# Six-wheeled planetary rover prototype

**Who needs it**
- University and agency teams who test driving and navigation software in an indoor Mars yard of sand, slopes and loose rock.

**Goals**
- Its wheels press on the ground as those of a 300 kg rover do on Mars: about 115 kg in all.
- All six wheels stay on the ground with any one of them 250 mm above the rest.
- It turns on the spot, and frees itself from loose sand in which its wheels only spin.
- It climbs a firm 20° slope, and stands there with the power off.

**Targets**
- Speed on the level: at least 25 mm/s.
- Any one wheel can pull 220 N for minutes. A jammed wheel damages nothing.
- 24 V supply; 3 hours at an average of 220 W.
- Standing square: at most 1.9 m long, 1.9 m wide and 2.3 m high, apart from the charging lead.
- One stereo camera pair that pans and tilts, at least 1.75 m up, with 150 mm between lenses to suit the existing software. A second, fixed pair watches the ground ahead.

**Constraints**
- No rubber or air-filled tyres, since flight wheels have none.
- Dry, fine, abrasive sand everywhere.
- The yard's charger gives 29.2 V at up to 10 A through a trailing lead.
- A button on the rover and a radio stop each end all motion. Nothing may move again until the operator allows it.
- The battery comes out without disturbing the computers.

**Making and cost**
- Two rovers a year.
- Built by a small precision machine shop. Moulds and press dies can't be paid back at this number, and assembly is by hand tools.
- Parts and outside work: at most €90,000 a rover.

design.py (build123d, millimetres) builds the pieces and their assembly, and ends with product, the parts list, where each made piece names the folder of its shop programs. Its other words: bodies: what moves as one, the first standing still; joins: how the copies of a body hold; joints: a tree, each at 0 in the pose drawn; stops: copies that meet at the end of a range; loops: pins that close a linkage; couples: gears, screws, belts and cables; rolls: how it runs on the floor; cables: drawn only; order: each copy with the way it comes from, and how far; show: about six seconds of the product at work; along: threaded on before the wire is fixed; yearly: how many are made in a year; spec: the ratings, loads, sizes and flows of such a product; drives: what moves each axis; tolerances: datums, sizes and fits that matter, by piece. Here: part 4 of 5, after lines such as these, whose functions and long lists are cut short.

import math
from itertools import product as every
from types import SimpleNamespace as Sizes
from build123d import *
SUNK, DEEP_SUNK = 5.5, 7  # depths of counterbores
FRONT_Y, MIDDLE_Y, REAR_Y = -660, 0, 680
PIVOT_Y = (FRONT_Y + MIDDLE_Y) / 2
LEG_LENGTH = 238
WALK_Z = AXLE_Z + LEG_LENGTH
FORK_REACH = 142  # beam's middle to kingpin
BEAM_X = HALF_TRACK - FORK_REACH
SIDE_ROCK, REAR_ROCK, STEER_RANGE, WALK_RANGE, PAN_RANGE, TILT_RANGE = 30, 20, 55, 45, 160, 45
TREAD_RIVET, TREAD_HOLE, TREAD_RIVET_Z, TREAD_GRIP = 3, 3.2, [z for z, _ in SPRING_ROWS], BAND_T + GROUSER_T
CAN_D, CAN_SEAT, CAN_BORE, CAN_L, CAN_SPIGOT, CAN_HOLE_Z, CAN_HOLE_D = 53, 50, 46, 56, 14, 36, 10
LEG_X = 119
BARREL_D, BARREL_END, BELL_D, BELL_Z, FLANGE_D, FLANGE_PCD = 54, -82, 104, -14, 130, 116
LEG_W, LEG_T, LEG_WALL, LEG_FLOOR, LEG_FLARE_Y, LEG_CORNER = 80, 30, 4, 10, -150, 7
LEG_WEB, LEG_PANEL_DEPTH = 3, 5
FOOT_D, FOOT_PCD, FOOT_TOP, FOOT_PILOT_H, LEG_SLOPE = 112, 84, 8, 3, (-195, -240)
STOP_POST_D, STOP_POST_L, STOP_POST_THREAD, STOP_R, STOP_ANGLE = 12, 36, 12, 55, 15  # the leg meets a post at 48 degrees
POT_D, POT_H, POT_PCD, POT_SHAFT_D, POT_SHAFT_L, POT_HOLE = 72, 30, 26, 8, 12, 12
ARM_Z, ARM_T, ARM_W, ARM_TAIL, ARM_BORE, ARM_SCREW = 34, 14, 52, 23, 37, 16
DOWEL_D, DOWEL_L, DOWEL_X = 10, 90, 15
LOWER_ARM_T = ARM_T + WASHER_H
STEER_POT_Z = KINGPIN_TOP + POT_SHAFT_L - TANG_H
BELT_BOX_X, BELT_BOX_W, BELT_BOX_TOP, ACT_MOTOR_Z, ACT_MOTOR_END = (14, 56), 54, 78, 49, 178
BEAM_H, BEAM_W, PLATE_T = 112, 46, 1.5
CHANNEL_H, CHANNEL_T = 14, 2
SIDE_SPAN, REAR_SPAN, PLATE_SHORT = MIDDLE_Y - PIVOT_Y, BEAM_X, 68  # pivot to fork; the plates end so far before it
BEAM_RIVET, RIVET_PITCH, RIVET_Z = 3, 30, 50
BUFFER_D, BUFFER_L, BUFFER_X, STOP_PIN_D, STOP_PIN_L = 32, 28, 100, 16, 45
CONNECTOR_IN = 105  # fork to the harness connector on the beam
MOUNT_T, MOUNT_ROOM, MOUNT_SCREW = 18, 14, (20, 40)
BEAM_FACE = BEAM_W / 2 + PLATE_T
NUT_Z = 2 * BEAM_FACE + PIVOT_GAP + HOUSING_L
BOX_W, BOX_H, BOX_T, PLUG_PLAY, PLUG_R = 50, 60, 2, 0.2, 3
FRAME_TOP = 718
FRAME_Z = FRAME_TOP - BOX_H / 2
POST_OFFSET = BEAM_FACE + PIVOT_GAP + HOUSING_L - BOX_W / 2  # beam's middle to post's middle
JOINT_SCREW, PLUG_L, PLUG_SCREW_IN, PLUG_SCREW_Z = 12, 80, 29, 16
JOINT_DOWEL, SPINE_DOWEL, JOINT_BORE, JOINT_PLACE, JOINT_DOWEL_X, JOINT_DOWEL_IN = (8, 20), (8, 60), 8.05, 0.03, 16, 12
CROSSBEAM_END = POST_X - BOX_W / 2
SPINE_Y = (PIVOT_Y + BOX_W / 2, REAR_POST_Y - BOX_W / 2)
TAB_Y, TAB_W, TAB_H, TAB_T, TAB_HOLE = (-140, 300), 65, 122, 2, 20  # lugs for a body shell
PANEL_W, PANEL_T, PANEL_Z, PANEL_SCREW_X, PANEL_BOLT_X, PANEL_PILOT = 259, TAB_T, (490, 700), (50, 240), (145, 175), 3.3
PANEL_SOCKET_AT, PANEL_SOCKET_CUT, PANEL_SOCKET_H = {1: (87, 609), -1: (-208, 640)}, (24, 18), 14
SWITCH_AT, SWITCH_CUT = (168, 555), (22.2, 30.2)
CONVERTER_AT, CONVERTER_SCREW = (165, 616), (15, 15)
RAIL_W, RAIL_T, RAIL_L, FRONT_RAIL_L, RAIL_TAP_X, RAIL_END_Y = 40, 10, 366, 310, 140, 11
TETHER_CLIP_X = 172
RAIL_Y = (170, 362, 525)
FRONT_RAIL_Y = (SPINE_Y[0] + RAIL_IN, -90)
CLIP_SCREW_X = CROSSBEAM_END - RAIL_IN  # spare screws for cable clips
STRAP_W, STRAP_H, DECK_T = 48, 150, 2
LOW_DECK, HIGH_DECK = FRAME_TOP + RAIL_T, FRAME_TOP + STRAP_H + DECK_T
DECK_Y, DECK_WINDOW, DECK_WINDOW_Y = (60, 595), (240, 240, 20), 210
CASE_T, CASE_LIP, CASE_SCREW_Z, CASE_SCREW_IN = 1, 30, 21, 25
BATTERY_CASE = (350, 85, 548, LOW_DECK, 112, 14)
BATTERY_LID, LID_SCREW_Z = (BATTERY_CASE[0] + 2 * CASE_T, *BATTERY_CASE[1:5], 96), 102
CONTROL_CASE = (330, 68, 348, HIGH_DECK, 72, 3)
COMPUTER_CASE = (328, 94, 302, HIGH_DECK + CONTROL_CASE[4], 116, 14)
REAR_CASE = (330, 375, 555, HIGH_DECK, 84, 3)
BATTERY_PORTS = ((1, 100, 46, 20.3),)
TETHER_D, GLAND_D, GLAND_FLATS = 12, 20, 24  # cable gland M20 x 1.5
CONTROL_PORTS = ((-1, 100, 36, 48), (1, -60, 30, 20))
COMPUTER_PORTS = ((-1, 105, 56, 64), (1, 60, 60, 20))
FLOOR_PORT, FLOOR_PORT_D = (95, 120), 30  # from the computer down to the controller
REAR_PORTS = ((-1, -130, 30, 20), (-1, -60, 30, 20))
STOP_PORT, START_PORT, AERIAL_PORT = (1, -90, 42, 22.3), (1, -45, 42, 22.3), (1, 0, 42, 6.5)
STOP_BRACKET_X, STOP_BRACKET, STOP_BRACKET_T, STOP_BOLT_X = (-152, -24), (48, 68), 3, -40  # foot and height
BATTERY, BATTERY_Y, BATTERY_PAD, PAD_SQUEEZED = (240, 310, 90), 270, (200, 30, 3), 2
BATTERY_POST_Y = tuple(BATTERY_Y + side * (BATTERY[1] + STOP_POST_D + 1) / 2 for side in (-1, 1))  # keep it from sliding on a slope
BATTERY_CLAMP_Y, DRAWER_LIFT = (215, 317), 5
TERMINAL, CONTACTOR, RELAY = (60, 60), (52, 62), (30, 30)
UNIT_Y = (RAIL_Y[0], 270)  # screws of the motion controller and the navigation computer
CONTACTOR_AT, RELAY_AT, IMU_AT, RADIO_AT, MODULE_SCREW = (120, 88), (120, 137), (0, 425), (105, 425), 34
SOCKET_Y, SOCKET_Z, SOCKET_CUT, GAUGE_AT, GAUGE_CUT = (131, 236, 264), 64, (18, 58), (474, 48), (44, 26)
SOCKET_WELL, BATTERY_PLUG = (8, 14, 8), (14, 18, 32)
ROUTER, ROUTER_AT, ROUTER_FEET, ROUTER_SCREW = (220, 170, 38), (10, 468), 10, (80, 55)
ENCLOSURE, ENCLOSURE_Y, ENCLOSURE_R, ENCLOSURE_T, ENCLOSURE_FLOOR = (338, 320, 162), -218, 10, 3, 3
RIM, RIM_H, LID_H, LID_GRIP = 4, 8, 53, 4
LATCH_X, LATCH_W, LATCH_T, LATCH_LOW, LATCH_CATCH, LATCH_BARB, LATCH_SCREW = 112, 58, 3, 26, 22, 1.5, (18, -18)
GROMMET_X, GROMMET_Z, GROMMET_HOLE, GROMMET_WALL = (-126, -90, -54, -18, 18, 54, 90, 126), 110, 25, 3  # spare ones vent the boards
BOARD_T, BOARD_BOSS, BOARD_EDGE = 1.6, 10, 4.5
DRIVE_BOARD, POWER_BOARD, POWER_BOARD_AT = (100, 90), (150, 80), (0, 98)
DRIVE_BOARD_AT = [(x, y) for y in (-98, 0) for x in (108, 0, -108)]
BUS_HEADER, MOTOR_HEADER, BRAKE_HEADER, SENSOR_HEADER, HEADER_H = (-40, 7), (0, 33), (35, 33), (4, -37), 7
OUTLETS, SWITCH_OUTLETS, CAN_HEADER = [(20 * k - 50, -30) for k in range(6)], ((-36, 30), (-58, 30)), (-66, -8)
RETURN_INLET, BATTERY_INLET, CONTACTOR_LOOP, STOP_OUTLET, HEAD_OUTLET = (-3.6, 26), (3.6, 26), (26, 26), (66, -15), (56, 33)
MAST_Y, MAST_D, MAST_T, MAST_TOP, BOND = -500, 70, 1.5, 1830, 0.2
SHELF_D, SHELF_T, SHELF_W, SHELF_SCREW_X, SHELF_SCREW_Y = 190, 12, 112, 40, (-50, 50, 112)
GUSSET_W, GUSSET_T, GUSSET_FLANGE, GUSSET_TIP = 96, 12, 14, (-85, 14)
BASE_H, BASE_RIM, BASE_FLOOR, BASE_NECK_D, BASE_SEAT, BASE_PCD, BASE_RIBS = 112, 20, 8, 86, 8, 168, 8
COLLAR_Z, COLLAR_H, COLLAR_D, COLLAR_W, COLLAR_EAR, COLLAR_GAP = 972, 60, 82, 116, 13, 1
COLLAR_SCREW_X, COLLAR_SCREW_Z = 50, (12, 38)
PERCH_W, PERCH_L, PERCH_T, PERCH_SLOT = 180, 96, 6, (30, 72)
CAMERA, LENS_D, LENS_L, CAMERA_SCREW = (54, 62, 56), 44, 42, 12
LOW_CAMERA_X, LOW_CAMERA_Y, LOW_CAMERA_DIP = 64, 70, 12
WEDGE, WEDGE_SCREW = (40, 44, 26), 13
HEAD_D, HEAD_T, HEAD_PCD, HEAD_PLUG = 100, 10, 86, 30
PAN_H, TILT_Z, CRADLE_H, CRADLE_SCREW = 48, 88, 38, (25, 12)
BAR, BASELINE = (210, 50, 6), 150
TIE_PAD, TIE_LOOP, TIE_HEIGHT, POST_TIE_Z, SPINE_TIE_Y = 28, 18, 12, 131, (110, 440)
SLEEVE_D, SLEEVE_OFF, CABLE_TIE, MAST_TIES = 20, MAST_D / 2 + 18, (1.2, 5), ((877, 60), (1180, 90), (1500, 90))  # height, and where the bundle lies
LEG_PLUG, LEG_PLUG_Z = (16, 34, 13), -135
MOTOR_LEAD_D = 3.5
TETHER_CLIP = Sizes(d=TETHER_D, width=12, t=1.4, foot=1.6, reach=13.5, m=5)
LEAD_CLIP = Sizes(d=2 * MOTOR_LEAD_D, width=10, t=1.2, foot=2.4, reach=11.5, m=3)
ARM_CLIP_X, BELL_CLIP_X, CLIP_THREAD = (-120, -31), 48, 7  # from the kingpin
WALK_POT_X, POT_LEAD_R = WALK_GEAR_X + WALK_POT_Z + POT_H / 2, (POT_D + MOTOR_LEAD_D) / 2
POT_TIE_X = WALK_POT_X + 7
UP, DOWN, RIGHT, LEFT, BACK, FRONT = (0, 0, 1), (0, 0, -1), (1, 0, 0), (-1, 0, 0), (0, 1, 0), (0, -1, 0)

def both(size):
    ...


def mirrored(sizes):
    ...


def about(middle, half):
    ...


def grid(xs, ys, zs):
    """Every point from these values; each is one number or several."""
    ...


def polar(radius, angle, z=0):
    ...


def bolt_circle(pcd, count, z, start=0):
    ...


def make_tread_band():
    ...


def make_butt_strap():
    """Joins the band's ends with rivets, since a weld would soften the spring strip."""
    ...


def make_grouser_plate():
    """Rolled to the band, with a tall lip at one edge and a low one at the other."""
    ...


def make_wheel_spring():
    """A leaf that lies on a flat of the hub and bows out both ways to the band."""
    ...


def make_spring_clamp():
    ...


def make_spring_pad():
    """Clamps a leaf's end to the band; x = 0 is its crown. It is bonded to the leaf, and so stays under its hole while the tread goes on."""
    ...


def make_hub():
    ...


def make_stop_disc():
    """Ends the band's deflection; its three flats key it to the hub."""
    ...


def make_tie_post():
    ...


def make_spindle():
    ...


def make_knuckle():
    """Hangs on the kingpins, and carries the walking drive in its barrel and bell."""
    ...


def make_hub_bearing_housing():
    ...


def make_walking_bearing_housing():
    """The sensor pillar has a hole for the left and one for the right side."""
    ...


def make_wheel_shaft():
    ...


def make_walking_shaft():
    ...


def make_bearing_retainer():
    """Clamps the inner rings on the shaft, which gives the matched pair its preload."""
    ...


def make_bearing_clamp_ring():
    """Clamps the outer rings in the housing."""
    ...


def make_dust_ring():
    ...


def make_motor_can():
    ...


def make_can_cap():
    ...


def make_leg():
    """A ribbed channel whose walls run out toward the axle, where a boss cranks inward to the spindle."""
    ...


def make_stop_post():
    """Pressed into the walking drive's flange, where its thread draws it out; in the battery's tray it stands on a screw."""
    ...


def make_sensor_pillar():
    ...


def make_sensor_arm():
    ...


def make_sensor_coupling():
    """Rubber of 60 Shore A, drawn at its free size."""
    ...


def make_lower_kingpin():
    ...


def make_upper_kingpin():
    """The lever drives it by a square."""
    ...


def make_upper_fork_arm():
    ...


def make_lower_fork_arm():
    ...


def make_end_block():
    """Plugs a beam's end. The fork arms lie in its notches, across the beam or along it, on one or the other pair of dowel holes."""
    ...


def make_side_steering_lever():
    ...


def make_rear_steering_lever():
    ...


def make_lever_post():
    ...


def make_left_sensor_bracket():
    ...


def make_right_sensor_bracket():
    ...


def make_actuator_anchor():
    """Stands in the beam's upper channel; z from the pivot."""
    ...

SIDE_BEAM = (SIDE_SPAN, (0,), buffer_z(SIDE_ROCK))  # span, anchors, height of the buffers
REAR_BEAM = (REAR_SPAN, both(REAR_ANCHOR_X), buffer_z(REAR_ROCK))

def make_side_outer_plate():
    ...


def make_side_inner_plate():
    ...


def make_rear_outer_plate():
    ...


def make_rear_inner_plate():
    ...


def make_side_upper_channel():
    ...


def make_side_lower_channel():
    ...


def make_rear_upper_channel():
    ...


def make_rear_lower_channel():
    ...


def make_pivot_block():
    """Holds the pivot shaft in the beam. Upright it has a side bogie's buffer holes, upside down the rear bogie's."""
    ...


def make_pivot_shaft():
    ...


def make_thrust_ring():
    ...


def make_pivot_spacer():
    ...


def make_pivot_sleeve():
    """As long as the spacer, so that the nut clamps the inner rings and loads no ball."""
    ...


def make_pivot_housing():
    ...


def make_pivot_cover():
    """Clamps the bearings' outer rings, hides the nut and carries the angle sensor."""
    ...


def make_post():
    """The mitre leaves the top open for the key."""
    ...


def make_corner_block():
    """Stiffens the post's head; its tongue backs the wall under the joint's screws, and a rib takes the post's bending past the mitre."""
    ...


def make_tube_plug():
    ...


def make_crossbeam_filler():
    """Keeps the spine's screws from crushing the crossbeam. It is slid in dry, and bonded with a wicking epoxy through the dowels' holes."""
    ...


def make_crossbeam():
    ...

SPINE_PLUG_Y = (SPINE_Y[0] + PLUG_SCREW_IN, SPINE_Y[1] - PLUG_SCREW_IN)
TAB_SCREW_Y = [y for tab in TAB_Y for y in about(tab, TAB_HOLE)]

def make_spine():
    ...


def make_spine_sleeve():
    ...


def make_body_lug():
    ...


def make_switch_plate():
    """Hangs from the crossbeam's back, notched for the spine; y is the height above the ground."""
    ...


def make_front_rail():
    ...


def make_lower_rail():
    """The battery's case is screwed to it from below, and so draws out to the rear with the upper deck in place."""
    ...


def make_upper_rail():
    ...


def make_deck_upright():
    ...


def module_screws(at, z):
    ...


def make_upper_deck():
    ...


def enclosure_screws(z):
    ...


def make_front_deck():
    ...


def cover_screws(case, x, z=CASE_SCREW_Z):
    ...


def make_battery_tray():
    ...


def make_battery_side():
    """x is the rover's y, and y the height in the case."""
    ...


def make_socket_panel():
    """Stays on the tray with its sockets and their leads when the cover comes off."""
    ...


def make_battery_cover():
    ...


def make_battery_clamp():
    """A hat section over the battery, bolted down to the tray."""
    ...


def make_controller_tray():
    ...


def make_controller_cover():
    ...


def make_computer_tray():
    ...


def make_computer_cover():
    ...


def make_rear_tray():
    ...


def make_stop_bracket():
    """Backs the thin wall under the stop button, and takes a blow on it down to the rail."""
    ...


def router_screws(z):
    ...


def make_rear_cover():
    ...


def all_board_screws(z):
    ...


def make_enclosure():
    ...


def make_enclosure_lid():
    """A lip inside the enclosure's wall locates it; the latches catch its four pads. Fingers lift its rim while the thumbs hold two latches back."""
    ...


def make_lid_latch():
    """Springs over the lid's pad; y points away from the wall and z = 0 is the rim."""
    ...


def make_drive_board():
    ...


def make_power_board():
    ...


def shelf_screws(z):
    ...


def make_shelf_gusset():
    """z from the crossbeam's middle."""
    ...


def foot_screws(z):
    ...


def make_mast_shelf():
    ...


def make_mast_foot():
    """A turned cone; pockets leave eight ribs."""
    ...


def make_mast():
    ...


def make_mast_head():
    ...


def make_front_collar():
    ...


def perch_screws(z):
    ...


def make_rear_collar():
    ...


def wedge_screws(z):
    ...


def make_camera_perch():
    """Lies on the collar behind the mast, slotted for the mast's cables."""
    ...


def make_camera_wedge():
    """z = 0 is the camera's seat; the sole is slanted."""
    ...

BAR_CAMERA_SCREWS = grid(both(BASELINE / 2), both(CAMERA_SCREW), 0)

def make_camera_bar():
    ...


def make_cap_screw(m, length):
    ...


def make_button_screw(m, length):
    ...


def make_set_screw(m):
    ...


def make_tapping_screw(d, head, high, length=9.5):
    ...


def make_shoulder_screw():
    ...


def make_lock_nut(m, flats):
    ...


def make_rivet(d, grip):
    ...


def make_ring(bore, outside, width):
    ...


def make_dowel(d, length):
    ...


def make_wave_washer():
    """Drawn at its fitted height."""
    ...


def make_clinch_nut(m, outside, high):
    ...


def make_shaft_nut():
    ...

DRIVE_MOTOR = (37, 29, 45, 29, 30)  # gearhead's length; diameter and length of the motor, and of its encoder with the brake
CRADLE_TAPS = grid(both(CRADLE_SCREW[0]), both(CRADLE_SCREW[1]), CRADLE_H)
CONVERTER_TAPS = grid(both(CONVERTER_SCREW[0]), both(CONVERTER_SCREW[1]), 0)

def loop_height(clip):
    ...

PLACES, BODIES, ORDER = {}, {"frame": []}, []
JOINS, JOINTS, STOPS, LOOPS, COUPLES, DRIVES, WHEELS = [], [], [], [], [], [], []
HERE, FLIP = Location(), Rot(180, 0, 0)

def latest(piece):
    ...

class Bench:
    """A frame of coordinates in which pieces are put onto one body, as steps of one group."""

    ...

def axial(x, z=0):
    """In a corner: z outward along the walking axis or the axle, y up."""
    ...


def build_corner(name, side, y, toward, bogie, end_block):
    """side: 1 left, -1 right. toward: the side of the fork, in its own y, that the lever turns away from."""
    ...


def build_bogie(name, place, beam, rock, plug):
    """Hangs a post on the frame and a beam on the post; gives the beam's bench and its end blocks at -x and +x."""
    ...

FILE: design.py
def build_frame(rover):
    """Gives the plugs that take the right, the left and the rear post."""
    cross = rover.at(Pos(0, PIVOT_Y, FRAME_Z))
    beam = cross.put("Crossbeam")
    filler = cross.put("Crossbeam filler", Rot(X=-90), RIGHT, CROSSBEAM_END + BOX_W, (beam, "glue"))
    plugs = []
    for side in both(1):
        end = cross.at(Location(Plane((side * CROSSBEAM_END, 0, 0), x_dir=BACK, z_dir=(side, 0, 0))))
        plugs.append(end.put("Tube plug", travel=100, join=(beam, "glue")))
    cross.fasten("Panel screw", grid(both(CLIP_SCREW_X), both(JOINT_SCREW), BOX_H / 2))
    for side in both(1):
        cross.fasten("Button screw M5x12", grid(both(CROSSBEAM_END - PLUG_SCREW_IN), side * BOX_W / 2, both(PLUG_SCREW_Z)), (0, side, 0))
    spine = rover.aside("spine", Pos(Z=FRAME_Z))
    tube = spine.put("Spine")
    front, rear = (spine.put("Tube plug", Location((0, y, 0), (-90 * side, 0, 0)), (0, side, 0), 100, (tube, "glue")) for side, y in zip(both(1), SPINE_Y))
    for side in both(1):
        way = (side, 0, 0)
        spine.fasten("Button screw M5x12", grid(side * BOX_W / 2, SPINE_PLUG_Y, both(PLUG_SCREW_Z)), way)
        spine.step([spine.copy("Body lug", Location(Plane((side * BOX_W / 2, y, 0), x_dir=(0, side, 0), z_dir=way))) for y in TAB_Y], way)
        spine.fasten("Panel screw", grid(side * (BOX_W / 2 + TAB_T), TAB_SCREW_Y, 0), way)
        for y in SPINE_TIE_Y:
            spine.put("Tie mount", Location(Plane((side * BOX_W / 2, y, 0), x_dir=UP, z_dir=way)), way, join=(tube, "glue"))
    rover.fit(spine, BACK)
    pins = cross.fasten("Dowel 8x60", grid(both(JOINT_DOWEL_X), BOX_W / 2 + JOINT_DOWEL_IN, 0), FRONT, 70)
    JOINS.extend([pin, piece, "glue"] for pin, piece in every(pins, (filler, front)))
    rover.put("Shelf gusset", Pos(0, MAST_Y, FRAME_Z), FRONT)
    cross.fasten("Cap screw M6x80", grid(both(JOINT_SCREW), -BOX_W / 2 - GUSSET_FLANGE, both(JOINT_SCREW)), FRONT, 100)
    face = PIVOT_Y + BOX_W / 2
    plate = rover.put("Switch plate", Location((0, face + PANEL_T, 0), (90, 0, 0)), BACK, 30)
    rover.fasten("Panel screw", grid(mirrored(PANEL_SCREW_X), face + PANEL_T, FRAME_Z), BACK)
    rover.fasten("Cap screw M4x60", grid(mirrored(PANEL_BOLT_X), face - BOX_W, FRAME_Z), FRONT, 70)
    rover.fasten("Lock nut M4", grid(mirrored(PANEL_BOLT_X), face + PANEL_T, FRAME_Z), BACK)
    for side, volts in ((1, 12), (-1, 5)):
        x, z = PANEL_SOCKET_AT[side]
        rover.put("Sensor socket", Location((x, face, z), (90, 0, 0)), FRONT, join=(plate, "snap"))
        converter = rover.at(Location((side * CONVERTER_AT[0], face + PANEL_T, CONVERTER_AT[1]), (-90, 0, 0)))
        converter.put(f"Converter {volts} V")
        converter.fasten("Button screw M3x8", [(x, y, -PANEL_T) for x, y, _ in CONVERTER_TAPS], DOWN)
        switch = rover.at(Location((side * SWITCH_AT[0], face, SWITCH_AT[1]), (90, 0, 0)))
        JOINS.append([switch.step([switch.copy("Switch housing"), switch.copy("Switch rocker")])[0], plate, "snap"])
    return *plugs, rear


def close_case(bench, case, z=CASE_SCREW_Z):
    for side in both(1):
        bench.fasten("Button screw M3x6", cover_screws(case, side * case[0] / 2, z), (side, 0, 0), 15)


def port_place(case, port):
    side, x, z, _ = port
    return Location((x, case[2] if side > 0 else case[1], z), (-90 * side, 0, 0))


def fit_tray(bench, piece, case, ports):
    """A tray with its clinch nuts and a grommet in each of these ports, as a group."""
    tray = bench.aside(piece.lower())
    sheet = tray.put(piece)
    for side in both(1):
        nuts = tray.fasten("Clinch nut", cover_screws(case, side * (case[0] / 2 - 2 * CASE_T)), (-side, 0, 0), 10)
        JOINS.extend([nut, sheet, "press"] for nut in nuts)
    for port in ports:
        tray.at(port_place(case, port)).put(f"Grommet {port[3]}", travel=15, join=(sheet, "snap"))
    return tray


def bolt_down(bench, spots, under):
    bench.fasten("Button screw M4x12", spots, travel=120)
    bench.fasten("Lock nut M4", [(x, y, under) for x, y, _ in spots], DOWN, 12)


def build_decks(rover):
    top = rover.at(Pos(Z=FRAME_TOP))
    top.fasten("Spine sleeve", grid(both(JOINT_SCREW), FRONT_RAIL_Y + RAIL_Y, BOX_T - BOX_H), travel=70)
    top.step([top.copy("Front rail", Pos(Y=y)) for y in FRONT_RAIL_Y] + [top.copy("Lower rail", Pos(Y=y)) for y in RAIL_Y])
    top.fasten("Cap screw M5x70", grid(both(JOINT_SCREW), FRONT_RAIL_Y + RAIL_Y, RAIL_T - DEEP_SUNK), travel=100)
    top.fasten("Lock nut M5", grid(both(JOINT_SCREW), FRONT_RAIL_Y + RAIL_Y, -BOX_H), DOWN)

    # Front enclosure with the boards
    rover.put("Front deck", Pos(0, ENCLOSURE_Y, LOW_DECK))
    box = rover.at(Pos(0, ENCLOSURE_Y, LOW_DECK + DECK_T))
    shell, level = box.put("Enclosure"), ENCLOSURE_FLOOR + BOARD_BOSS
    box.fasten("Button screw M4x12", enclosure_screws(ENCLOSURE_FLOOR), travel=180)
    JOINS.extend([grommet, shell, "snap"] for grommet in box.fasten("Grommet 25", grid(GROMMET_X, ENCLOSURE[1] / 2, GROMMET_Z), BACK))
    box.step([box.copy("Drive board", Pos(*at, level)) for at in DRIVE_BOARD_AT] + [box.copy("Power board", Pos(*POWER_BOARD_AT, level))], UP, 170)
    box.fasten("Tapping screw", all_board_screws(level + BOARD_T), travel=170)
    for module, at in (("Contactor", CONTACTOR_AT), ("Head relay", RELAY_AT)):
        box.put(module, Pos(*at, level), travel=170)
        box.fasten("Panel screw", module_screws(at, level + 3), travel=170)
    latches = []
    for turn, x in every((0, 180), both(LATCH_X)):
        pad = box.at(Rot(Z=turn) * Pos(x, ENCLOSURE[1] / 2 + RIM, ENCLOSURE[2]))
        latches.append(pad.put("Lid latch", way=BACK, travel=15))
        pad.fasten("Tapping screw", grid(both(LATCH_SCREW[0]), LATCH_T, LATCH_SCREW[1]), BACK, 15)
    lid = box.put("Enclosure lid", Pos(Z=ENCLOSURE[2]))
    JOINS.extend([lid, latch, "snap"] for latch in latches)

    # Upper deck with the computers, inertial unit, stop circuit and router
    for side in both(1):
        rover.step([rover.copy("Deck upright", Location(Plane((side * RAIL_L / 2, y, FRAME_TOP + STRAP_H / 2), x_dir=(0, side, 0), z_dir=(side, 0, 0))))
                    for y in RAIL_Y], (side, 0, 0))
    rover.step([rover.copy("Upper rail", Pos(0, y, FRAME_TOP + STRAP_H - RAIL_T)) for y in RAIL_Y])
    for side in both(1):
        heights = about(FRAME_TOP + STRAP_H / 2, (STRAP_H - RAIL_T) / 2)
        rover.fasten("Button screw M4x12", grid(side * (RAIL_L / 2 + DECK_T), [v for y in RAIL_Y for v in about(y, RAIL_END_Y)], heights), (side, 0, 0))
    case = rover.at(Pos(Z=HIGH_DECK))
    deck = case.aside("upper deck")
    deck.put("Upper deck", Pos(Z=-DECK_T))
    deck.fit(fit_tray(deck, "Controller tray", CONTROL_CASE, CONTROL_PORTS))
    deck.fit(fit_tray(deck, "Rear tray", REAR_CASE, REAR_PORTS))
    deck.step([deck.copy("Motion controller", Pos(Z=CASE_T)), deck.copy("Inertial unit", Pos(*IMU_AT, CASE_T)),
               deck.copy("Radio stop receiver", Pos(*RADIO_AT, CASE_T))], UP, 100)
    bolt_down(deck, grid(both(RAIL_TAP_X), UNIT_Y[1], CASE_T + 2) + module_screws(IMU_AT, CASE_T + 3) + module_screws(RADIO_AT, CASE_T + 3), -DECK_T)
    deck.put("Stop bracket", travel=100)
    bolt_down(deck, [(STOP_BOLT_X, RAIL_Y[2], CASE_T + STOP_BRACKET_T)], -DECK_T)
    for port, parts, nut in ((STOP_PORT, ("Emergency stop body", "Emergency stop button"), "Emergency stop nut"),
                             (START_PORT, ("Start button",), "Start button nut")):
        button = deck.at(port_place(REAR_CASE, port))
        button.step([button.copy(part) for part in parts])
        button.put(nut, Pos(Z=-CASE_T - STOP_BRACKET_T - 6), DOWN, 55)
    aerial = deck.at(port_place(REAR_CASE, AERIAL_PORT))
    aerial.put("Stop aerial")
    aerial.put("Stop aerial nut", Pos(Z=-CASE_T - 3), DOWN, 20)
    case.fit(deck)
    seats = [(x, y, z) for y, levels in zip(RAIL_Y, ((CASE_T + 2,) * 2, (0, 0), (CASE_T + STOP_BRACKET_T, CASE_T))) for x, z in zip(both(RAIL_TAP_X), levels)]
    case.fasten("Button screw M4x12", seats, travel=110)
    stack = case.aside("computer case")
    stack.put("Controller cover")
    upper = stack.at(Pos(Z=CONTROL_CASE[4]))
    tray = fit_tray(upper, "Computer tray", COMPUTER_CASE, COMPUTER_PORTS)
    tray.put(f"Grommet {FLOOR_PORT_D}", Pos(*FLOOR_PORT, CASE_T), travel=15, join=(latest("Computer tray"), "snap"))
    upper.fit(tray)
    upper.put("Navigation computer", Pos(Z=CASE_T), travel=130)
    bolt_down(upper, grid(both(RAIL_TAP_X), UNIT_Y, CASE_T + 2), -CASE_T)
    upper.put("Computer cover", travel=120)
    close_case(upper, COMPUTER_CASE)
    case.fit(stack, UP, 90)
    close_case(case, CONTROL_CASE)
    hood = case.aside("rear cover")
    hood.put("Rear cover")
    hood.put("Router", Pos(*ROUTER_AT, REAR_CASE[4]))
    hood.fasten("Button screw M3x8", router_screws(REAR_CASE[4] - CASE_T), DOWN)
    case.fit(hood, UP, 100)
    close_case(case, REAR_CASE)


def build_battery(rover):
    """The case is made up on the bench, and slid in from the rear."""
    case = rover.at(Pos(Z=BATTERY_CASE[3]))
    drawer, tray, half = fit_tray(case, "Battery tray", BATTERY_CASE, ()), latest("Battery tray"), BATTERY_CASE[0] / 2
    JOINS.extend([nut, tray, "press"] for nut in drawer.fasten("Clinch nut M4", grid(both(RAIL_TAP_X), RAIL_Y, CASE_T)))
    port = drawer.at(port_place(BATTERY_CASE, BATTERY_PORTS[0]))
    port.put("Tether gland", travel=20)
    port.put("Gland nut", Pos(Z=-CASE_T), DOWN, 20)
    drawer.step([drawer.copy("Stop post", Pos(0, y, CASE_T + STOP_POST_L) * FLIP) for y in BATTERY_POST_Y], UP, 120)
    drawer.fasten("Button screw M5x12", grid(0, BATTERY_POST_Y, 0), DOWN)
    drawer.put("Battery", Pos(0, BATTERY_Y, CASE_T), travel=120)
    for end, y in zip(("front", "rear"), BATTERY_CLAMP_Y):
        strap = drawer.aside(f"{end} battery clamp", Pos(0, y, CASE_T))
        clamp = strap.put("Battery clamp")
        strap.put("Battery pad", Pos(Z=BATTERY[2] + PAD_SQUEEZED - BATTERY_PAD[2]), DOWN, 100, (clamp, "glue"))
        drawer.fit(strap, UP, 120)
    drawer.fasten("Button screw M4x12", grid(both(RAIL_TAP_X), BATTERY_CLAMP_Y, 0), DOWN)
    drawer.fasten("Lock nut M4", grid(both(RAIL_TAP_X), BATTERY_CLAMP_Y, 2 * CASE_T), travel=120)
    for side, piece, x in ((-1, "Battery side", -half), (1, "Socket panel", half - CASE_T)):
        wall = drawer.aside(piece.lower())
        sheet = wall.put(piece, axial(x))
        nuts = wall.fasten("Clinch nut", cover_screws(BATTERY_CASE, side * (half - CASE_T), LID_SCREW_Z), (-side, 0, 0), 10)
        JOINS.extend([nut, sheet, "press"] for nut in nuts)
        for part, (y, z) in [*(("Battery socket", (y, SOCKET_Z)) for y in SOCKET_Y), ("Battery gauge", GAUGE_AT)] if side > 0 else ():
            wall.put(part, Pos(Y=y) * axial(half, z), RIGHT, join=(sheet, "snap"))
        drawer.fit(wall, (side, 0, 0))
    close_case(drawer, BATTERY_CASE)
    drawer.put("Battery cover")
    close_case(drawer, BATTERY_LID, LID_SCREW_Z)
    ORDER.append({"group": drawer.name, "steps": drawer.steps})
    ORDER.append({"put": ["@" + drawer.name], "path": [[0, 0, DRAWER_LIFT], [0, DECK_Y[1], 0]]})
    case.fasten("Button screw M4x16", grid(both(RAIL_TAP_X), RAIL_Y, -RAIL_T), DOWN)
    case.put("Battery plug", Pos(Y=SOCKET_Y[0]) * axial(half + 3, SOCKET_Z), RIGHT, join=("Battery socket-1", "press"))
    clip = case.at(Pos(TETHER_CLIP_X, RAIL_Y[2], -RAIL_T) * FLIP)
    clip.put("Tether clip")
    clip.fasten("Button screw M5x10", [(0, 0, TETHER_CLIP.foot)])


def build_mast(rover):
    axis = rover.at(Pos(Y=MAST_Y))
    base = axis.at(Pos(Z=FRAME_TOP))
    base.put("Mast shelf", Pos(Z=-SHELF_T), FRONT, 100)
    base.fasten("Cap screw M5x16", shelf_screws(-SUNK))
    foot = base.put("Mast foot", travel=250)
    base.fasten("Cap screw M6x20", foot_screws(BASE_FLOOR))
    mast = base.put("Mast", Pos(Z=BASE_SEAT), travel=120, join=(foot, "glue"))
    for z, angle in MAST_TIES:
        axis.put("Mast tie", Location((0, 0, z), (0, 0, angle)), UP, MAST_TOP - z + 10, (mast, "clamp"))
    axis.put("Mast head", Pos(Z=MAST_TOP), join=(mast, "glue"))

    # Lower stereo pair, clamped to the mast
    collar = axis.at(Pos(Z=COLLAR_Z))
    collar.put("Rear collar", way=BACK, travel=40, join=(mast, "clamp"))
    collar.put("Front collar", Rot(Z=180), FRONT, join=(mast, "clamp"))
    collar.fasten("Cap screw M5x25", grid(both(COLLAR_SCREW_X), -COLLAR_EAR, COLLAR_SCREW_Z), FRONT)
    perch = collar.at(Pos(Z=COLLAR_H))
    perch.put("Camera perch", way=BACK, travel=50)
    perch.fasten("Button screw M4x16", perch_screws(PERCH_T))
    for side, x in zip(("right", "left"), both(LOW_CAMERA_X)):
        eye = perch.aside(f"{side} lower camera", Location((x, LOW_CAMERA_Y, PERCH_T), (LOW_CAMERA_DIP, 0, 0)) * Pos(Z=WEDGE[2]))
        eye.put("Camera wedge")
        eye.put("Camera")
        eye.fasten("Cap screw M4x12", grid(0, both(CAMERA_SCREW), -PERCH_T), DOWN, 45)
        perch.fit(eye)
    perch.fasten("Button screw M4x16", wedge_screws(0), DOWN, 20)

    # Pan and tilt head with the navigation cameras
    head = axis.at(Pos(Z=MAST_TOP + HEAD_T))
    unit = head.step([head.copy("Pan base"), head.copy("Pan body", body="pan head"), head.copy("Tilt cradle", Pos(Z=TILT_Z), "camera head")])
    head.fasten("Cap screw M5x16", bolt_circle(HEAD_PCD, 4, 6, 45), travel=20)
    head.joint("pan", "pan head", both(PAN_RANGE), (0, 0, PAN_H))
    head.at(body="pan head").joint("tilt", "camera head", both(TILT_RANGE), (0, 0, TILT_Z), RIGHT)
    DRIVES.extend({"joint": joint, "by": by, "rated": 3, "peak": 5, "speed": 30} for joint, by in (("pan", unit[:2]), ("tilt", unit[1:])))
    bar = head.at(Pos(Z=TILT_Z + CRADLE_H), "camera head")
    stereo = bar.aside("navigation cameras")
    stereo.put("Camera bar")
    stereo.step([stereo.copy("Camera", Pos(x, 0, BAR[2])) for x in both(BASELINE / 2)])
    stereo.fasten("Cap screw M4x12", BAR_CAMERA_SCREWS, DOWN)
    bar.fit(stereo)
    bar.fasten("Cap screw M4x12", [(x, y, BAR[2]) for x, y, _ in CRADLE_TAPS], travel=80)


ROVER = Bench(HERE, "frame", ORDER)
RIGHT_PLUG, LEFT_PLUG, REAR_PLUG = build_frame(ROVER)
LEFT_BOGIE, (LF, LM) = build_bogie("left bogie", Location((BEAM_X, PIVOT_Y, WALK_Z), (0, 0, 90)), SIDE_BEAM, SIDE_ROCK, LEFT_PLUG)
RIGHT_BOGIE, (RM, RF) = build_bogie("right bogie", Location((-BEAM_X, PIVOT_Y, WALK_Z), (0, 0, -90)), SIDE_BEAM, SIDE_ROCK, RIGHT_PLUG)
REAR_BOGIE, (LR, RR) = build_bogie("rear bogie", Location((0, REAR_Y, WALK_Z), (0, 0, 180)), REAR_BEAM, REAR_ROCK, REAR_PLUG)
CORNERS = [("left front", 1, FRONT_Y, 1, "left bogie", LF), ("left middle", 1, MIDDLE_Y, -1, "left bogie", LM),
           ("left rear", 1, REAR_Y, -1, "rear bogie", LR), ("right front", -1, FRONT_Y, -1, "right bogie", RF),
           ("right middle", -1, MIDDLE_Y, 1, "right bogie", RM), ("right rear", -1, REAR_Y, 1, "rear bogie", RR)]
FORKS = {corner[0]: build_corner(*corner) for corner in CORNERS}
build_mast(ROVER)
build_decks(ROVER)
build_battery(ROVER)


# ---- Harness
CABLES = []
WHITE, RED, DARK, SLEEVE = "#e8e4d6 rubber", "#8e1c2c rubber", "#24222a rubber", "black fabric"


def lay(d, finish, *points):
    """A cable through points (body, place, way); with no way given it runs evenly between its neighbours."""
    places = [Vector(point[1]) for point in points]
    legs = [(b - a).normalized() for a, b in zip(places, places[1:])]
    ways = [[round(v, 3) for v in (a + b).normalized()] for a, b in zip(legs[:1] + legs, legs + legs[-1:])]
    CABLES.append({"d": d, "finish": finish, "through": [[body, place, way or even] for (body, place, way), even in zip(points, ways)]})


def marker(bench, body=None, flip=(1, 1)):
    """Gives a function that marks cable points in a bench's coordinates, mirrored in x or y as asked."""
    def mark(x, y, z, way=None):
        return body or bench.body, bench.point((flip[0] * x, flip[1] * y, z)), way and bench.way((flip[0] * way[0], flip[1] * way[1], way[2]))
    return mark


def wire_corner(name, side, y, toward, *_):
    """From the beam's connector the sensor leads arch over the kingpin and the motor leads pass under it, so steering pulls on neither.

    Clips hold the motor leads on both sides of the kingpin; the 5 mm of slack between them can't reach the tread.
    From the sensor's tie to the leg's plug, 86 to 102 apart, the hub's lead hangs in a loop of 160, and so bends on 23 or more as the leg walks.
    """
    fork, ram = FORKS[name]
    beam, knuckle, leg = (marker(fork, body, (1, toward)) for body in (None, f"{name} knuckle", f"{name} leg"))
    rear, off = y == REAR_Y, BEAM_FACE + 9

    def plug(z, end=-1):
        along = CONNECTOR_IN + 14 * end
        return beam(-FORK_REACH - along, off, z, (-end, 0, 0)) if rear else beam(-FORK_REACH - off, along, z, (0, end, 0))

    def over(z, lift):
        rise = beam(-180 + lift, 46, 62) if rear else beam(-188, 12 - lift, 58)
        return plug(z), rise, beam(-95, 6 - lift, 132 + lift, (1, 0, 0.15))

    def under(z, y):
        drop = beam(-185, 44 + y, -42) if rear else beam(-184 + y, 38, -42)
        return (plug(z), drop, beam(-164, 18 + y, arm_z - 2), *(beam(x, y, arm_z, RIGHT) for x in ARM_CLIP_X), knuckle(8, y - 18, arm_z - 3),
                knuckle(BELL_CLIP_X, y - LEAD_CLIP.reach, -bell_r, RIGHT))

    arm_z, bell_r, round_x = -ARM_Z - LOWER_ARM_T - loop_height(LEAD_CLIP), BELL_D / 2 + loop_height(LEAD_CLIP), BELL_CLIP_X + LEAD_CLIP.reach
    panel_x = LEG_X + LEG_T - LEG_PANEL_DEPTH + LEG_PLUG[2] - 4
    low, high = about(LEG_PLUG_Z, LEG_PLUG[1] / 2)
    lay(4, WHITE, *over(12, -6), beam(18, 8, STEER_POT_Z + POT_H, (0.4, 0, -1)))
    lay(4, WHITE, *over(6, 4), knuckle(95, 0, 92), knuckle(WALK_POT_X, 0, POT_D / 2, (0.3, 0, -1)))
    lay(4, WHITE, *over(0, 14), knuckle(110, -8, 112), knuckle(250, 0, -10, DOWN), leg(215, 4, -68), leg(panel_x, 4, high, (-0.4, 0, -1)))
    lay(MOTOR_LEAD_D, RED, *under(-6, -MOTOR_LEAD_D / 2), knuckle(65, -32, -48), knuckle(48, -48, -32, LEFT), knuckle(10, -42, -12), knuckle(-50, -38, 0),
        knuckle(-96, -19, 0, (-0.5, 1, 0)))
    lay(MOTOR_LEAD_D, RED, *under(-12, MOTOR_LEAD_D / 2), knuckle(72, -34, -46), knuckle(72, -bell_r, 0, UP), knuckle(64, -41, 41),
        knuckle(round_x, 0, bell_r, BACK), knuckle(86, 22, 67, RIGHT), knuckle(150, 24, 68, RIGHT), knuckle(178, 38, 36), knuckle(172, 40, -6),
        knuckle(166, 20, -35), knuckle(POT_TIE_X, 0, -POT_LEAD_R, RIGHT), knuckle(215, -1, -43, (1, 0, -0.5)), knuckle(228, -4, -64, DOWN),
        leg(203, -7, -93, (-1, 0, -0.3)), leg(172, -6, -101, (-1, 0, -0.4)), leg(panel_x, -4, high, (-0.4, 0, -1)))
    can_x = LEG_X + FOOT_TOP + CAN_HOLE_Z
    lay(4, RED, leg(panel_x, 0, low, DOWN), leg(can_x, 0, CAN_D - LEG_LENGTH, DOWN), leg(can_x, 0, DRIVE_MOTOR[3] / 2 - LEG_LENGTH, DOWN))
    actuator = marker(ram, f"{name} actuator", (1, toward if rear else -toward))
    sag = beam(-345, 48, 40) if rear else beam(-194, 190, 40)
    lay(4, DARK, plug(10, 1), sag, actuator(95, 30, -4), actuator(BELT_BOX_X[1], 21, 22, (-1, 0, 0.3)))


BOARD_TOP, GROMMET_Y, GROMMET_LEVEL = LOW_DECK + DECK_T + ENCLOSURE_FLOOR + BOARD_BOSS + BOARD_T, ENCLOSURE_Y + ENCLOSURE[1] / 2, LOW_DECK + DECK_T + GROMMET_Z
fixed = marker(ROVER)


def header(board, at, way=UP):
    return fixed(board[0] + at[0], ENCLOSURE_Y + board[1] + at[1], BOARD_TOP + HEADER_H, way)


def grommet(x, dz=0, way=BACK):
    return [fixed(x, y, GROMMET_LEVEL + dz, way) for y in about(GROMMET_Y - 1, 6 * way[1])]


def wire_trunk(side, slot, board, bogie, end, span):
    """A corner's brake, motor and sensor cables: from its board through a grommet, down the post and in a loop to the beam."""
    frame, post, beam = marker(ROVER, flip=(side, 1)), marker(bogie, "frame", (end, 1)), marker(bogie, flip=(end, 1))
    for d, finish, plug, o in ((3, DARK, BRAKE_HEADER, -6), (5, RED, MOTOR_HEADER, -2), (5, WHITE, SENSOR_HEADER, 3.5)):
        x = GROMMET_X[slot] + o
        if bogie is REAR_BOGIE:
            tied = BOX_W / 2 + TIE_HEIGHT
            run = [frame(x, 0, 770), frame(tied, 70, FRAME_Z + o, BACK), frame(tied, SPINE_TIE_Y[1] + 10, FRAME_Z + o, BACK), frame(26, 545 + o, 615)]
        else:
            run = [frame(x + 14, -12, 785), frame(x + 30, -50, 700), frame(x + 120, -190, 672), frame(325, -312 + 4 * slot - 24, 622 + o)]
        face = POST_OFFSET + BOX_W / 2
        lay(d, finish, header(board, plug), *grommet(side * x), *run, *(post(3, face + TIE_HEIGHT + o, z, DOWN) for z in about(POST_TIE_Z, -8)),
            post(46, face + 26 + o, 10), beam(110, 72 + o, -52), beam(span - CONNECTOR_IN - 14, BEAM_FACE + 9, o - 5, RIGHT))


def wire_chassis():
    boards = dict(zip(("left front", "left rear", "right front", "left middle", "right rear", "right middle"), DRIVE_BOARD_AT))
    for side, name, bogie in ((1, "left", LEFT_BOGIE), (-1, "right", RIGHT_BOGIE)):
        wire_trunk(side, 7, boards[f"{name} front"], bogie, -side, SIDE_SPAN)
        wire_trunk(side, 6, boards[f"{name} middle"], bogie, side, SIDE_SPAN)
        wire_trunk(side, 5, boards[f"{name} rear"], REAR_BOGIE, -side, REAR_SPAN)
    pot_y, back = NUT_Z - BEAM_FACE + MOUNT_T + POT_H / 2, PIVOT_Y + BOX_W / 2
    beam = marker(REAR_BOGIE)
    lay(3, DARK, marker(REAR_BOGIE, "frame")(0, pot_y, -POT_D / 2, DOWN), beam(105, 80, -84), beam(REAR_SPAN - CONNECTOR_IN - 14, BEAM_FACE + 9, -13, RIGHT))
    for side, name in ((1, "left"), (-1, "right")):  # the side bogies' potentiometers, by way of the switch plate
        frame, (x, z) = marker(ROVER, flip=(side, 1)), PANEL_SOCKET_AT[side]
        lay(4, WHITE, frame(BEAM_X - pot_y, PIVOT_Y, WALK_Z + POT_D / 2, UP), frame(305, PIVOT_Y - 8, 570), frame(258, PIVOT_Y, 636, LEFT),
            frame(side * x + PANEL_SOCKET_CUT[0] / 2 + 2, back - PANEL_SOCKET_H / 2, z, LEFT))
        lay(4, WHITE, fixed(x, back + 11, z, BACK), fixed(x, back + 60, z), frame(85, -40, 675), frame(72, 0, 790), *grommet(side * GROMMET_X[5], 5, FRONT),
            header(boards[f"{name} middle"], SENSOR_HEADER, DOWN))
    for at, outlet in zip(sorted(DRIVE_BOARD_AT), OUTLETS):
        a, b = header(POWER_BOARD_AT, outlet), header(at, BUS_HEADER, DOWN)
        lay(4, DARK, a, fixed((a[1][0] + b[1][0]) / 2, (a[1][1] + b[1][1]) / 2, BOARD_TOP + 42), b)

    # Battery's plug, power board and contactor
    contactor, relay = (marker(ROVER.at(Pos(at[0], ENCLOSURE_Y + at[1], BOARD_TOP - BOARD_T + size[1])))
                        for at, size in ((CONTACTOR_AT, CONTACTOR), (RELAY_AT, RELAY)))
    level, plug_x = LOW_DECK + SOCKET_Z, BATTERY_CASE[0] / 2 + 3 + BATTERY_PLUG[2]
    for finish, inlet, o in ((RED, BATTERY_INLET, 3.6), (DARK, RETURN_INLET, -3.6)):
        lay(5, finish, header(POWER_BOARD_AT, inlet), *grommet(GROMMET_X[4] + o), fixed(110, -5 - o, 880 + o, (1, 0.3, 0)), fixed(225 + o, 70, 845 + o),
            fixed(238 + o, 112, level + 16 + o, (0, 1, -1)), fixed(plug_x, SOCKET_Y[0], level + o, LEFT))
        lay(5, RED, header(POWER_BOARD_AT, (CONTACTOR_LOOP[0] + o, CONTACTOR_LOOP[1])), contactor(-45, 18, 40 - 2 * o, (1, -0.4, 0)),
            contactor(-3 * o, 0, 0, DOWN))

    # In the battery's case: sockets and gauge to the terminals, the tether to the charging input
    floor, end, wall = BATTERY_CASE[3] + CASE_T, BATTERY_Y + BATTERY[1] / 2 + 8, BATTERY_CASE[0] / 2 - 11
    for finish, pole in ((RED, 1), (DARK, -1)):
        terminal, z = fixed(pole * TERMINAL[0], end, floor + TERMINAL[1], FRONT), level + 12 - 8 * pole
        for k, y in enumerate(SOCKET_Y):
            x = wall - 34 + 6 * k
            lay(5, finish, fixed(wall, y, z, LEFT), fixed(x, y + 30, z, BACK), fixed(x, end, z, BACK), fixed(95, end + 36 + 6 * k, z, LEFT), terminal)
        lay(2, finish, fixed(wall, GAUGE_AT[0] + 14 - 3 * pole, LOW_DECK + GAUGE_AT[1] + 10, LEFT), terminal)
    _, gland_x, gland_z, _ = BATTERY_PORTS[0]
    gland = [fixed(gland_x, y, LOW_DECK + gland_z, BACK) for y in (end, BATTERY_CASE[2] - 9, BATTERY_CASE[2] + 24)]
    clip_x, clip_z = TETHER_CLIP_X - TETHER_CLIP.reach, FRAME_TOP - loop_height(TETHER_CLIP)
    lay(TETHER_D, DARK, *gland, fixed(80, 620, 732, (-0.45, 0, -1)), fixed(60, 572, 690, FRONT), fixed(60, 510, 695, FRONT), fixed(109, 461, 703, RIGHT),
        *(fixed(clip_x, y, clip_z, BACK) for y in about(RAIL_Y[2], 15)), fixed(140, 660, 670), fixed(100, 1030, 440), fixed(110, 1480, 8, BACK))

    # Switches, converters and computers
    upper = HIGH_DECK + CONTROL_CASE[4]
    ends = {1: [fixed(150, 10, 900), fixed(108, 80, upper + 52, BACK), fixed(112, UNIT_Y[0] - 25, upper + 58, BACK)],
            -1: [fixed(-60, 25, 860), fixed(30, 30, HIGH_DECK + 28), fixed(85, 68, HIGH_DECK + 36, BACK), fixed(85, UNIT_Y[0] - 25, HIGH_DECK + 36, BACK)]}
    for side, outlet in zip((1, -1), SWITCH_OUTLETS):
        frame = marker(ROVER, flip=(side, 1))
        lay(5, RED, header(POWER_BOARD_AT, outlet), *grommet(GROMMET_X[3] + 3 * side, -3), frame(30, 0, 790), frame(70, -30, 690), frame(150, -200, 570),
            frame(SWITCH_AT[0] - 5, back + 24, SWITCH_AT[1], FRONT))
        lay(4, RED, frame(SWITCH_AT[0] + 5, back + 24, SWITCH_AT[1], BACK), frame(178, back + 62, 575, UP), frame(185, back + 40, CONVERTER_AT[1] - 20, FRONT))
        lay(5, WHITE, frame(CONVERTER_AT[0], back + 40, CONVERTER_AT[1] + 5, BACK), frame(175, -40, 665), frame(150, 22, 770), *ends[side])
    lay(4, WHITE, header(POWER_BOARD_AT, CAN_HEADER), *grommet(GROMMET_X[3], 4), fixed(88, 55, HIGH_DECK + 48, BACK),
        fixed(92, UNIT_Y[0] - 25, HIGH_DECK + 40, BACK))
    lay(4, DARK, fixed(-60, UNIT_Y[1] + 12, HIGH_DECK + 30, BACK), fixed(-60, 390, HIGH_DECK + 30, BACK),
        fixed(8 - MODULE_SCREW, IMU_AT[1], HIGH_DECK + 30, RIGHT))
    lay(6, DARK, fixed(60, UNIT_Y[1] + 12, upper + 60, BACK), fixed(60, 310, upper + 60, BACK), fixed(40, ROUTER_AT[1] - ROUTER[1] / 2, HIGH_DECK + 112, BACK))

    # Stop loop: contactor, radio receiver with its aerial, stop button, start button
    lay(4, RED, header(POWER_BOARD_AT, STOP_OUTLET), contactor(-32, -12, 24, RIGHT), contactor(-10, -18, 0, DOWN))
    lay(3, DARK, contactor(12, 16, 0, UP), contactor(-60, 30, 40, LEFT), *grommet(GROMMET_X[4], -6), fixed(104, 55, HIGH_DECK + 48, BACK),
        fixed(110, UNIT_Y[0] - 25, HIGH_DECK + 40, BACK))  # second auxiliary contact, to the motion controller's stop input
    lay(3, DARK, relay(-5, 0, 0, UP), relay(-7, -4, 75, UP), relay(-56, -11, 109, LEFT), *grommet(GROMMET_X[4] - 5, 5.5),
        fixed(112, 55, HIGH_DECK + 48, BACK), fixed(118, UNIT_Y[0] - 25, HIGH_DECK + 40, BACK))  # head relay, to the motion controller's relay output
    port_x, port_z, button_z = REAR_PORTS[0][1], HIGH_DECK + REAR_PORTS[0][2], HIGH_DECK + STOP_PORT[2]
    stop, start, radio_y = REAR_CASE[2] - 47, REAR_CASE[2] - 40, RADIO_AT[1] + 35
    lay(4, RED, contactor(10, -18, 0, UP), contactor(-110, 0, 45, LEFT), *grommet(GROMMET_X[3] - 5, 4), fixed(-150, 20, 880), fixed(-174, 70, 885, BACK),
        fixed(-174, 340, port_z, BACK), fixed(-152, 358, port_z, RIGHT), fixed(port_x, REAR_CASE[1] + 3, port_z, BACK),
        fixed(STOP_PORT[1] - 6, stop, button_z, BACK))
    lay(4, RED, fixed(STOP_PORT[1] + 6, stop, button_z, FRONT), fixed(-50, 478, button_z - 14, RIGHT), fixed(65, 482, HIGH_DECK + 20, RIGHT),
        fixed(RADIO_AT[0] - 15, radio_y, HIGH_DECK + 20, FRONT))
    lay(4, RED, fixed(STOP_PORT[1], stop, button_z + 5, FRONT), fixed(-68, 488, button_z + 5, RIGHT), fixed(START_PORT[1], start, button_z, BACK))
    lay(3, DARK, fixed(RADIO_AT[0] + 10, radio_y, HIGH_DECK + 20, BACK), fixed(AERIAL_PORT[1], REAR_CASE[2] - 9, button_z, BACK))

    # From the computer through its floor: Ethernet to the controller, and the sleeved leads of the cameras and the head
    def from_computer(o):
        return fixed(FLOOR_PORT[0] + o, UNIT_Y[0] - 25, upper + 32, FRONT), fixed(FLOOR_PORT[0] + o, FLOOR_PORT[1] - 3, upper + 2, DOWN)

    lay(5, DARK, fixed(FLOOR_PORT[0], UNIT_Y[0] - 25, upper + 23, FRONT), *(fixed(FLOOR_PORT[0], FLOOR_PORT[1] + 4, upper + z, DOWN) for z in (2, -14)),
        fixed(FLOOR_PORT[0] + 6, UNIT_Y[0] - 25, HIGH_DECK + 36, BACK))
    behind, (tie_z, tie_angle), top = MAST_Y + SLEEVE_OFF, MAST_TIES[0], MAST_TOP + HEAD_T
    tie_x, tie_y, _ = polar(SLEEVE_OFF, tie_angle)
    bundle = [fixed(106, CONTROL_CASE[1] + 4, HIGH_DECK + 28, FRONT), fixed(182, -50, 811, (0.3, -0.3, -1)), fixed(152, -85, 630), fixed(72, -305, 468, FRONT),
              fixed(80, -410, 590, UP), fixed(86, -420, 715, UP), fixed(tie_x, MAST_Y + tie_y, tie_z, UP), fixed(0, behind, COLLAR_Z, UP)]
    rise = [fixed(0, behind, MAST_TOP - 240, UP), fixed(0, behind + 46, MAST_TOP - 50, UP), fixed(0, MAST_Y + 36, top + 30, (0, -1, 0.3))]
    lay(SLEEVE_D, SLEEVE, *bundle, *rise)
    lay(7, DARK, *from_computer(0), *bundle, *rise)
    lay(4, DARK, header(POWER_BOARD_AT, HEAD_OUTLET), relay(-42, -3, 24, RIGHT), relay(-20, 0, 0, DOWN))
    lay(4, DARK, relay(-13, 0, 0, UP), relay(-13, -3, 75, UP), relay(-58, -5, 101, LEFT), *grommet(GROMMET_X[4], 6),
        fixed(110, -25, 868, RIGHT), *bundle[1:], *rise)
    for side in both(1):
        frame = marker(ROVER, flip=(side, 1))
        beside = [fixed(place[0] + 12 * side, *place[1:], way) for _, place, way in bundle[3:-2]]
        lay(6, DARK, *from_computer(7 * side), *bundle[:3], *beside, *bundle[-2:], frame(4, behind + 6, 1070), frame(2, -398, 1120, BACK),
            frame(33, -364, 1112, RIGHT), frame(LOW_CAMERA_X, -411, 1097, (0, -1, -0.2)))
        pan, eye = (marker(ROVER.at(Pos(0, MAST_Y, top + TILT_Z)), body, (side, 1)) for body in ("pan head", "camera head"))
        lay(4, DARK, pan(20, 22, -22, BACK), pan(46, 58, -8), eye(72, 70, 46), eye(BASELINE / 2, CAMERA[1] / 2, CRADLE_H + BAR[2] + CAMERA[2] / 2, FRONT))


for corner in CORNERS:
    wire_corner(*corner)
wire_chassis()


def copies(piece, shape):
    return [place * shape for place in PLACES[piece]]


if __name__ == "__main__":
    assembly = Compound(children=[
        *copies("Tread band", make_tread_band()),  # Tread band
        *copies("Butt strap", make_butt_strap()),  # Butt strap
        *copies("Wheel spring", make_wheel_spring()),  # Wheel spring
        *copies("Grouser plate", make_grouser_plate()),  # Grouser plate

        *copies("Upper kingpin", make_upper_kingpin()),  # Upper kingpin
        *copies("Pivot shaft", make_pivot_shaft()),  # Pivot shaft
        *copies("Lower kingpin", make_lower_kingpin()),  # Lower kingpin
        *copies("Thrust ring", make_thrust_ring()),  # Thrust ring
        *copies("Stop disc", make_stop_disc()),  # Stop disc
        *copies("Spring clamp", make_spring_clamp()),  # Spring clamp
        *copies("Spring pad", make_spring_pad()),  # Spring pad
        *copies("Tie post", make_tie_post()),  # Tie post
        *copies("Spine sleeve", make_spine_sleeve()),  # Spine sleeve
        *copies("Pivot spacer", make_pivot_spacer()),  # Pivot spacer
        *copies("Pivot sleeve", make_pivot_sleeve()),  # Pivot sleeve
        *copies("Front collar", make_front_collar()),  # Front collar
        *copies("Rear collar", make_rear_collar()),  # Rear collar
        *copies("Wheel shaft", make_wheel_shaft()),  # Wheel shaft
        *copies("Walking shaft", make_walking_shaft()),  # Walking shaft
        *copies("Bearing retainer", make_bearing_retainer()),  # Bearing retainer
        *copies("Bearing clamp ring", make_bearing_clamp_ring()),  # Bearing clamp ring
        *copies("Lever post", make_lever_post()),  # Lever post
        *copies("Stop post", make_stop_post()),  # Stop post
        *copies("Leg", make_leg()),  # Leg
        *copies("Knuckle", make_knuckle()),  # Knuckle
        *copies("Side steering lever", make_side_steering_lever()),  # Side steering lever
        *copies("Rear steering lever", make_rear_steering_lever()),  # Rear steering lever
        *copies("Upper fork arm", make_upper_fork_arm()),  # Upper fork arm
        *copies("Lower fork arm", make_lower_fork_arm()),  # Lower fork arm
        *copies("Hub", make_hub()),  # Hub
        *copies("Hub bearing housing", make_hub_bearing_housing()),  # Hub bearing housing
        *copies("Walking bearing housing", make_walking_bearing_housing()),  # Walking bearing housing
        *copies("Sensor pillar", make_sensor_pillar()),  # Sensor pillar
        *copies("Sensor arm", make_sensor_arm()),  # Sensor arm
        *copies("Sensor coupling", make_sensor_coupling()),  # Sensor coupling
        *copies("End block", make_end_block()),  # End block
        *copies("Actuator anchor", make_actuator_anchor()),  # Actuator anchor
        *copies("Side outer plate", make_side_outer_plate()),  # Side outer plate
        *copies("Side inner plate", make_side_inner_plate()),  # Side inner plate
        *copies("Rear outer plate", make_rear_outer_plate()),  # Rear outer plate
        *copies("Rear inner plate", make_rear_inner_plate()),  # Rear inner plate
        *copies("Side upper channel", make_side_upper_channel()),  # Side upper channel
        *copies("Side lower channel", make_side_lower_channel()),  # Side lower channel
        *copies("Rear upper channel", make_rear_upper_channel()),  # Rear upper channel
        *copies("Rear lower channel", make_rear_lower_channel()),  # Rear lower channel
        *copies("Pivot block", make_pivot_block()),  # Pivot block
        *copies("Pivot housing", make_pivot_housing()),  # Pivot housing
        *copies("Pivot cover", make_pivot_cover()),  # Pivot cover
        *copies("Post", make_post()),  # Post
        *copies("Corner block", make_corner_block()),  # Corner block
        *copies("Tube plug", make_tube_plug()),  # Tube plug
        *copies("Crossbeam filler", make_crossbeam_filler()),  # Crossbeam filler
        *copies("Crossbeam", make_crossbeam()),  # Crossbeam
        *copies("Spine", make_spine()),  # Spine
        *copies("Body lug", make_body_lug()),  # Body lug
        *copies("Switch plate", make_switch_plate()),  # Switch plate
        *copies("Front rail", make_front_rail()),  # Front rail
        *copies("Lower rail", make_lower_rail()),  # Lower rail
        *copies("Upper rail", make_upper_rail()),  # Upper rail
        *copies("Deck upright", make_deck_upright()),  # Deck upright
        *copies("Upper deck", make_upper_deck()),  # Upper deck
        *copies("Front deck", make_front_deck()),  # Front deck
        *copies("Shelf gusset", make_shelf_gusset()),  # Shelf gusset
        *copies("Mast shelf", make_mast_shelf()),  # Mast shelf
        *copies("Camera perch", make_camera_perch()),  # Camera perch
        *copies("Camera wedge", make_camera_wedge()),  # Camera wedge
        *copies("Camera bar", make_camera_bar()),  # Camera bar
        *copies("Motor can", make_motor_can()),  # Motor can
        *copies("Spindle", make_spindle()),  # Spindle
        *copies("Mast foot", make_mast_foot()),  # Mast foot
        *copies("Mast", make_mast()),  # Mast
        *copies("Mast head", make_mast_head()),  # Mast head
        *copies("Left sensor bracket", make_left_sensor_bracket()),  # Left sensor bracket
        *copies("Right sensor bracket", make_right_sensor_bracket()),  # Right sensor bracket
        *copies("Battery clamp", make_battery_clamp()),  # Battery clamp
        *copies("Stop bracket", make_stop_bracket()),  # Stop bracket
        *copies("Battery tray", make_battery_tray()),  # Battery tray
        *copies("Battery side", make_battery_side()),  # Battery side
        *copies("Socket panel", make_socket_panel()),  # Socket panel
        *copies("Battery cover", make_battery_cover()),  # Battery cover
        *copies("Controller tray", make_controller_tray()),  # Controller tray
        *copies("Controller cover", make_controller_cover()),  # Controller cover
        *copies("Computer tray", make_computer_tray()),  # Computer tray
        *copies("Rear tray", make_rear_tray()),  # Rear tray
        *copies("Computer cover", make_computer_cover()),  # Computer cover
        *copies("Rear cover", make_rear_cover()),  # Rear cover
        *copies("Dust ring", make_dust_ring()),  # Dust ring
        *copies("Can cap", make_can_cap()),  # Can cap
        *copies("Enclosure", make_enclosure()),  # Enclosure
        *copies("Lid latch", make_lid_latch()),  # Lid latch
        *copies("Enclosure lid", make_enclosure_lid()),  # Enclosure lid
        *copies("Drive board", make_drive_board()),  # Drive board
        *copies("Power board", make_power_board()),  # Power board
        *copies("Cap screw M3x10", make_cap_screw(3, 10)),  # Cap screw M3x10
        *copies("Cap screw M3x16", make_cap_screw(3, 16)),  # Cap screw M3x16
        *copies("Cap screw M4x12", make_cap_screw(4, 12)),  # Cap screw M4x12
        *copies("Cap screw M4x25", make_cap_screw(4, 25)),  # Cap screw M4x25
        *copies("Cap screw M4x60", make_cap_screw(4, 60)),  # Cap screw M4x60
        *copies("Cap screw M5x12", make_cap_screw(5, 12)),  # Cap screw M5x12
        *copies("Cap screw M5x16", make_cap_screw(5, 16)),  # Cap screw M5x16
        *copies("Cap screw M5x20", make_cap_screw(5, 20)),  # Cap screw M5x20
        *copies("Cap screw M5x25", make_cap_screw(5, 25)),  # Cap screw M5x25
        *copies("Cap screw M5x30", make_cap_screw(5, 30)),  # Cap screw M5x30
        *copies("Cap screw M5x60", make_cap_screw(5, 60)),  # Cap screw M5x60
        *copies("Cap screw M5x70", make_cap_screw(5, 70)),  # Cap screw M5x70
        *copies("Cap screw M6x16", make_cap_screw(6, 16)),  # Cap screw M6x16
        *copies("Cap screw M6x20", make_cap_screw(6, 20)),  # Cap screw M6x20
        *copies("Cap screw M6x80", make_cap_screw(6, 80)),  # Cap screw M6x80
        *copies("Cap screw M6x90", make_cap_screw(6, 90)),  # Cap screw M6x90
        *copies("Button screw M3x6", make_button_screw(3, 6)),  # Button screw M3x6
        *copies("Button screw M3x8", make_button_screw(3, 8)),  # Button screw M3x8
        *copies("Button screw M4x12", make_button_screw(4, 12)),  # Button screw M4x12
        *copies("Button screw M4x16", make_button_screw(4, 16)),  # Button screw M4x16
        *copies("Button screw M5x10", make_button_screw(5, 10)),  # Button screw M5x10
        *copies("Button screw M5x12", make_button_screw(5, 12)),  # Button screw M5x12
        *copies("Button screw M6x25", make_button_screw(6, 25)),  # Button screw M6x25
        *copies("Set screw M3x6", make_set_screw(3)),  # Set screw M3x6
        *copies("Set screw M4x6", make_set_screw(4)),  # Set screw M4x6
        *copies("Clinch nut", make_clinch_nut(3, 6.3, 1.5)),  # Clinch nut
        *copies("Clinch nut M4", make_clinch_nut(4, 7.9, 2)),  # Clinch nut M4
        *copies("Tapping screw", make_tapping_screw(2.9, 5.5, 2.4)),  # Tapping screw
        *copies("Panel screw", make_tapping_screw(4.2, 8, 3.1)),  # Panel screw
        *copies("Shoulder screw", make_shoulder_screw()),  # Shoulder screw
        *copies("Lock nut M4", make_lock_nut(4, 7)),  # Lock nut M4
        *copies("Lock nut M5", make_lock_nut(5, 8)),  # Lock nut M5
        *copies("Shaft nut", make_shaft_nut()),  # Shaft nut
        *copies("Dowel 10x90", make_dowel(DOWEL_D, DOWEL_L)),  # Dowel 10x90
        *copies("Dowel 8x20", make_dowel(*JOINT_DOWEL)),  # Dowel 8x20
        *copies("Dowel 8x60", make_dowel(*SPINE_DOWEL)),  # Dowel 8x60
        *copies("Kingpin wave washer", make_wave_washer()),  # Kingpin wave washer
        *copies("Stop pin", make_dowel(STOP_PIN_D, STOP_PIN_L)),  # Stop pin
        *copies("Bogie buffer", make_ring(STOP_PIN_D - 0.5, BUFFER_D, BUFFER_L)),  # Bogie buffer
        *copies("Tread rivet", make_rivet(TREAD_RIVET, TREAD_GRIP)),  # Tread rivet
        *copies("Beam rivet", make_rivet(BEAM_RIVET, PLATE_T + CHANNEL_T)),  # Beam rivet
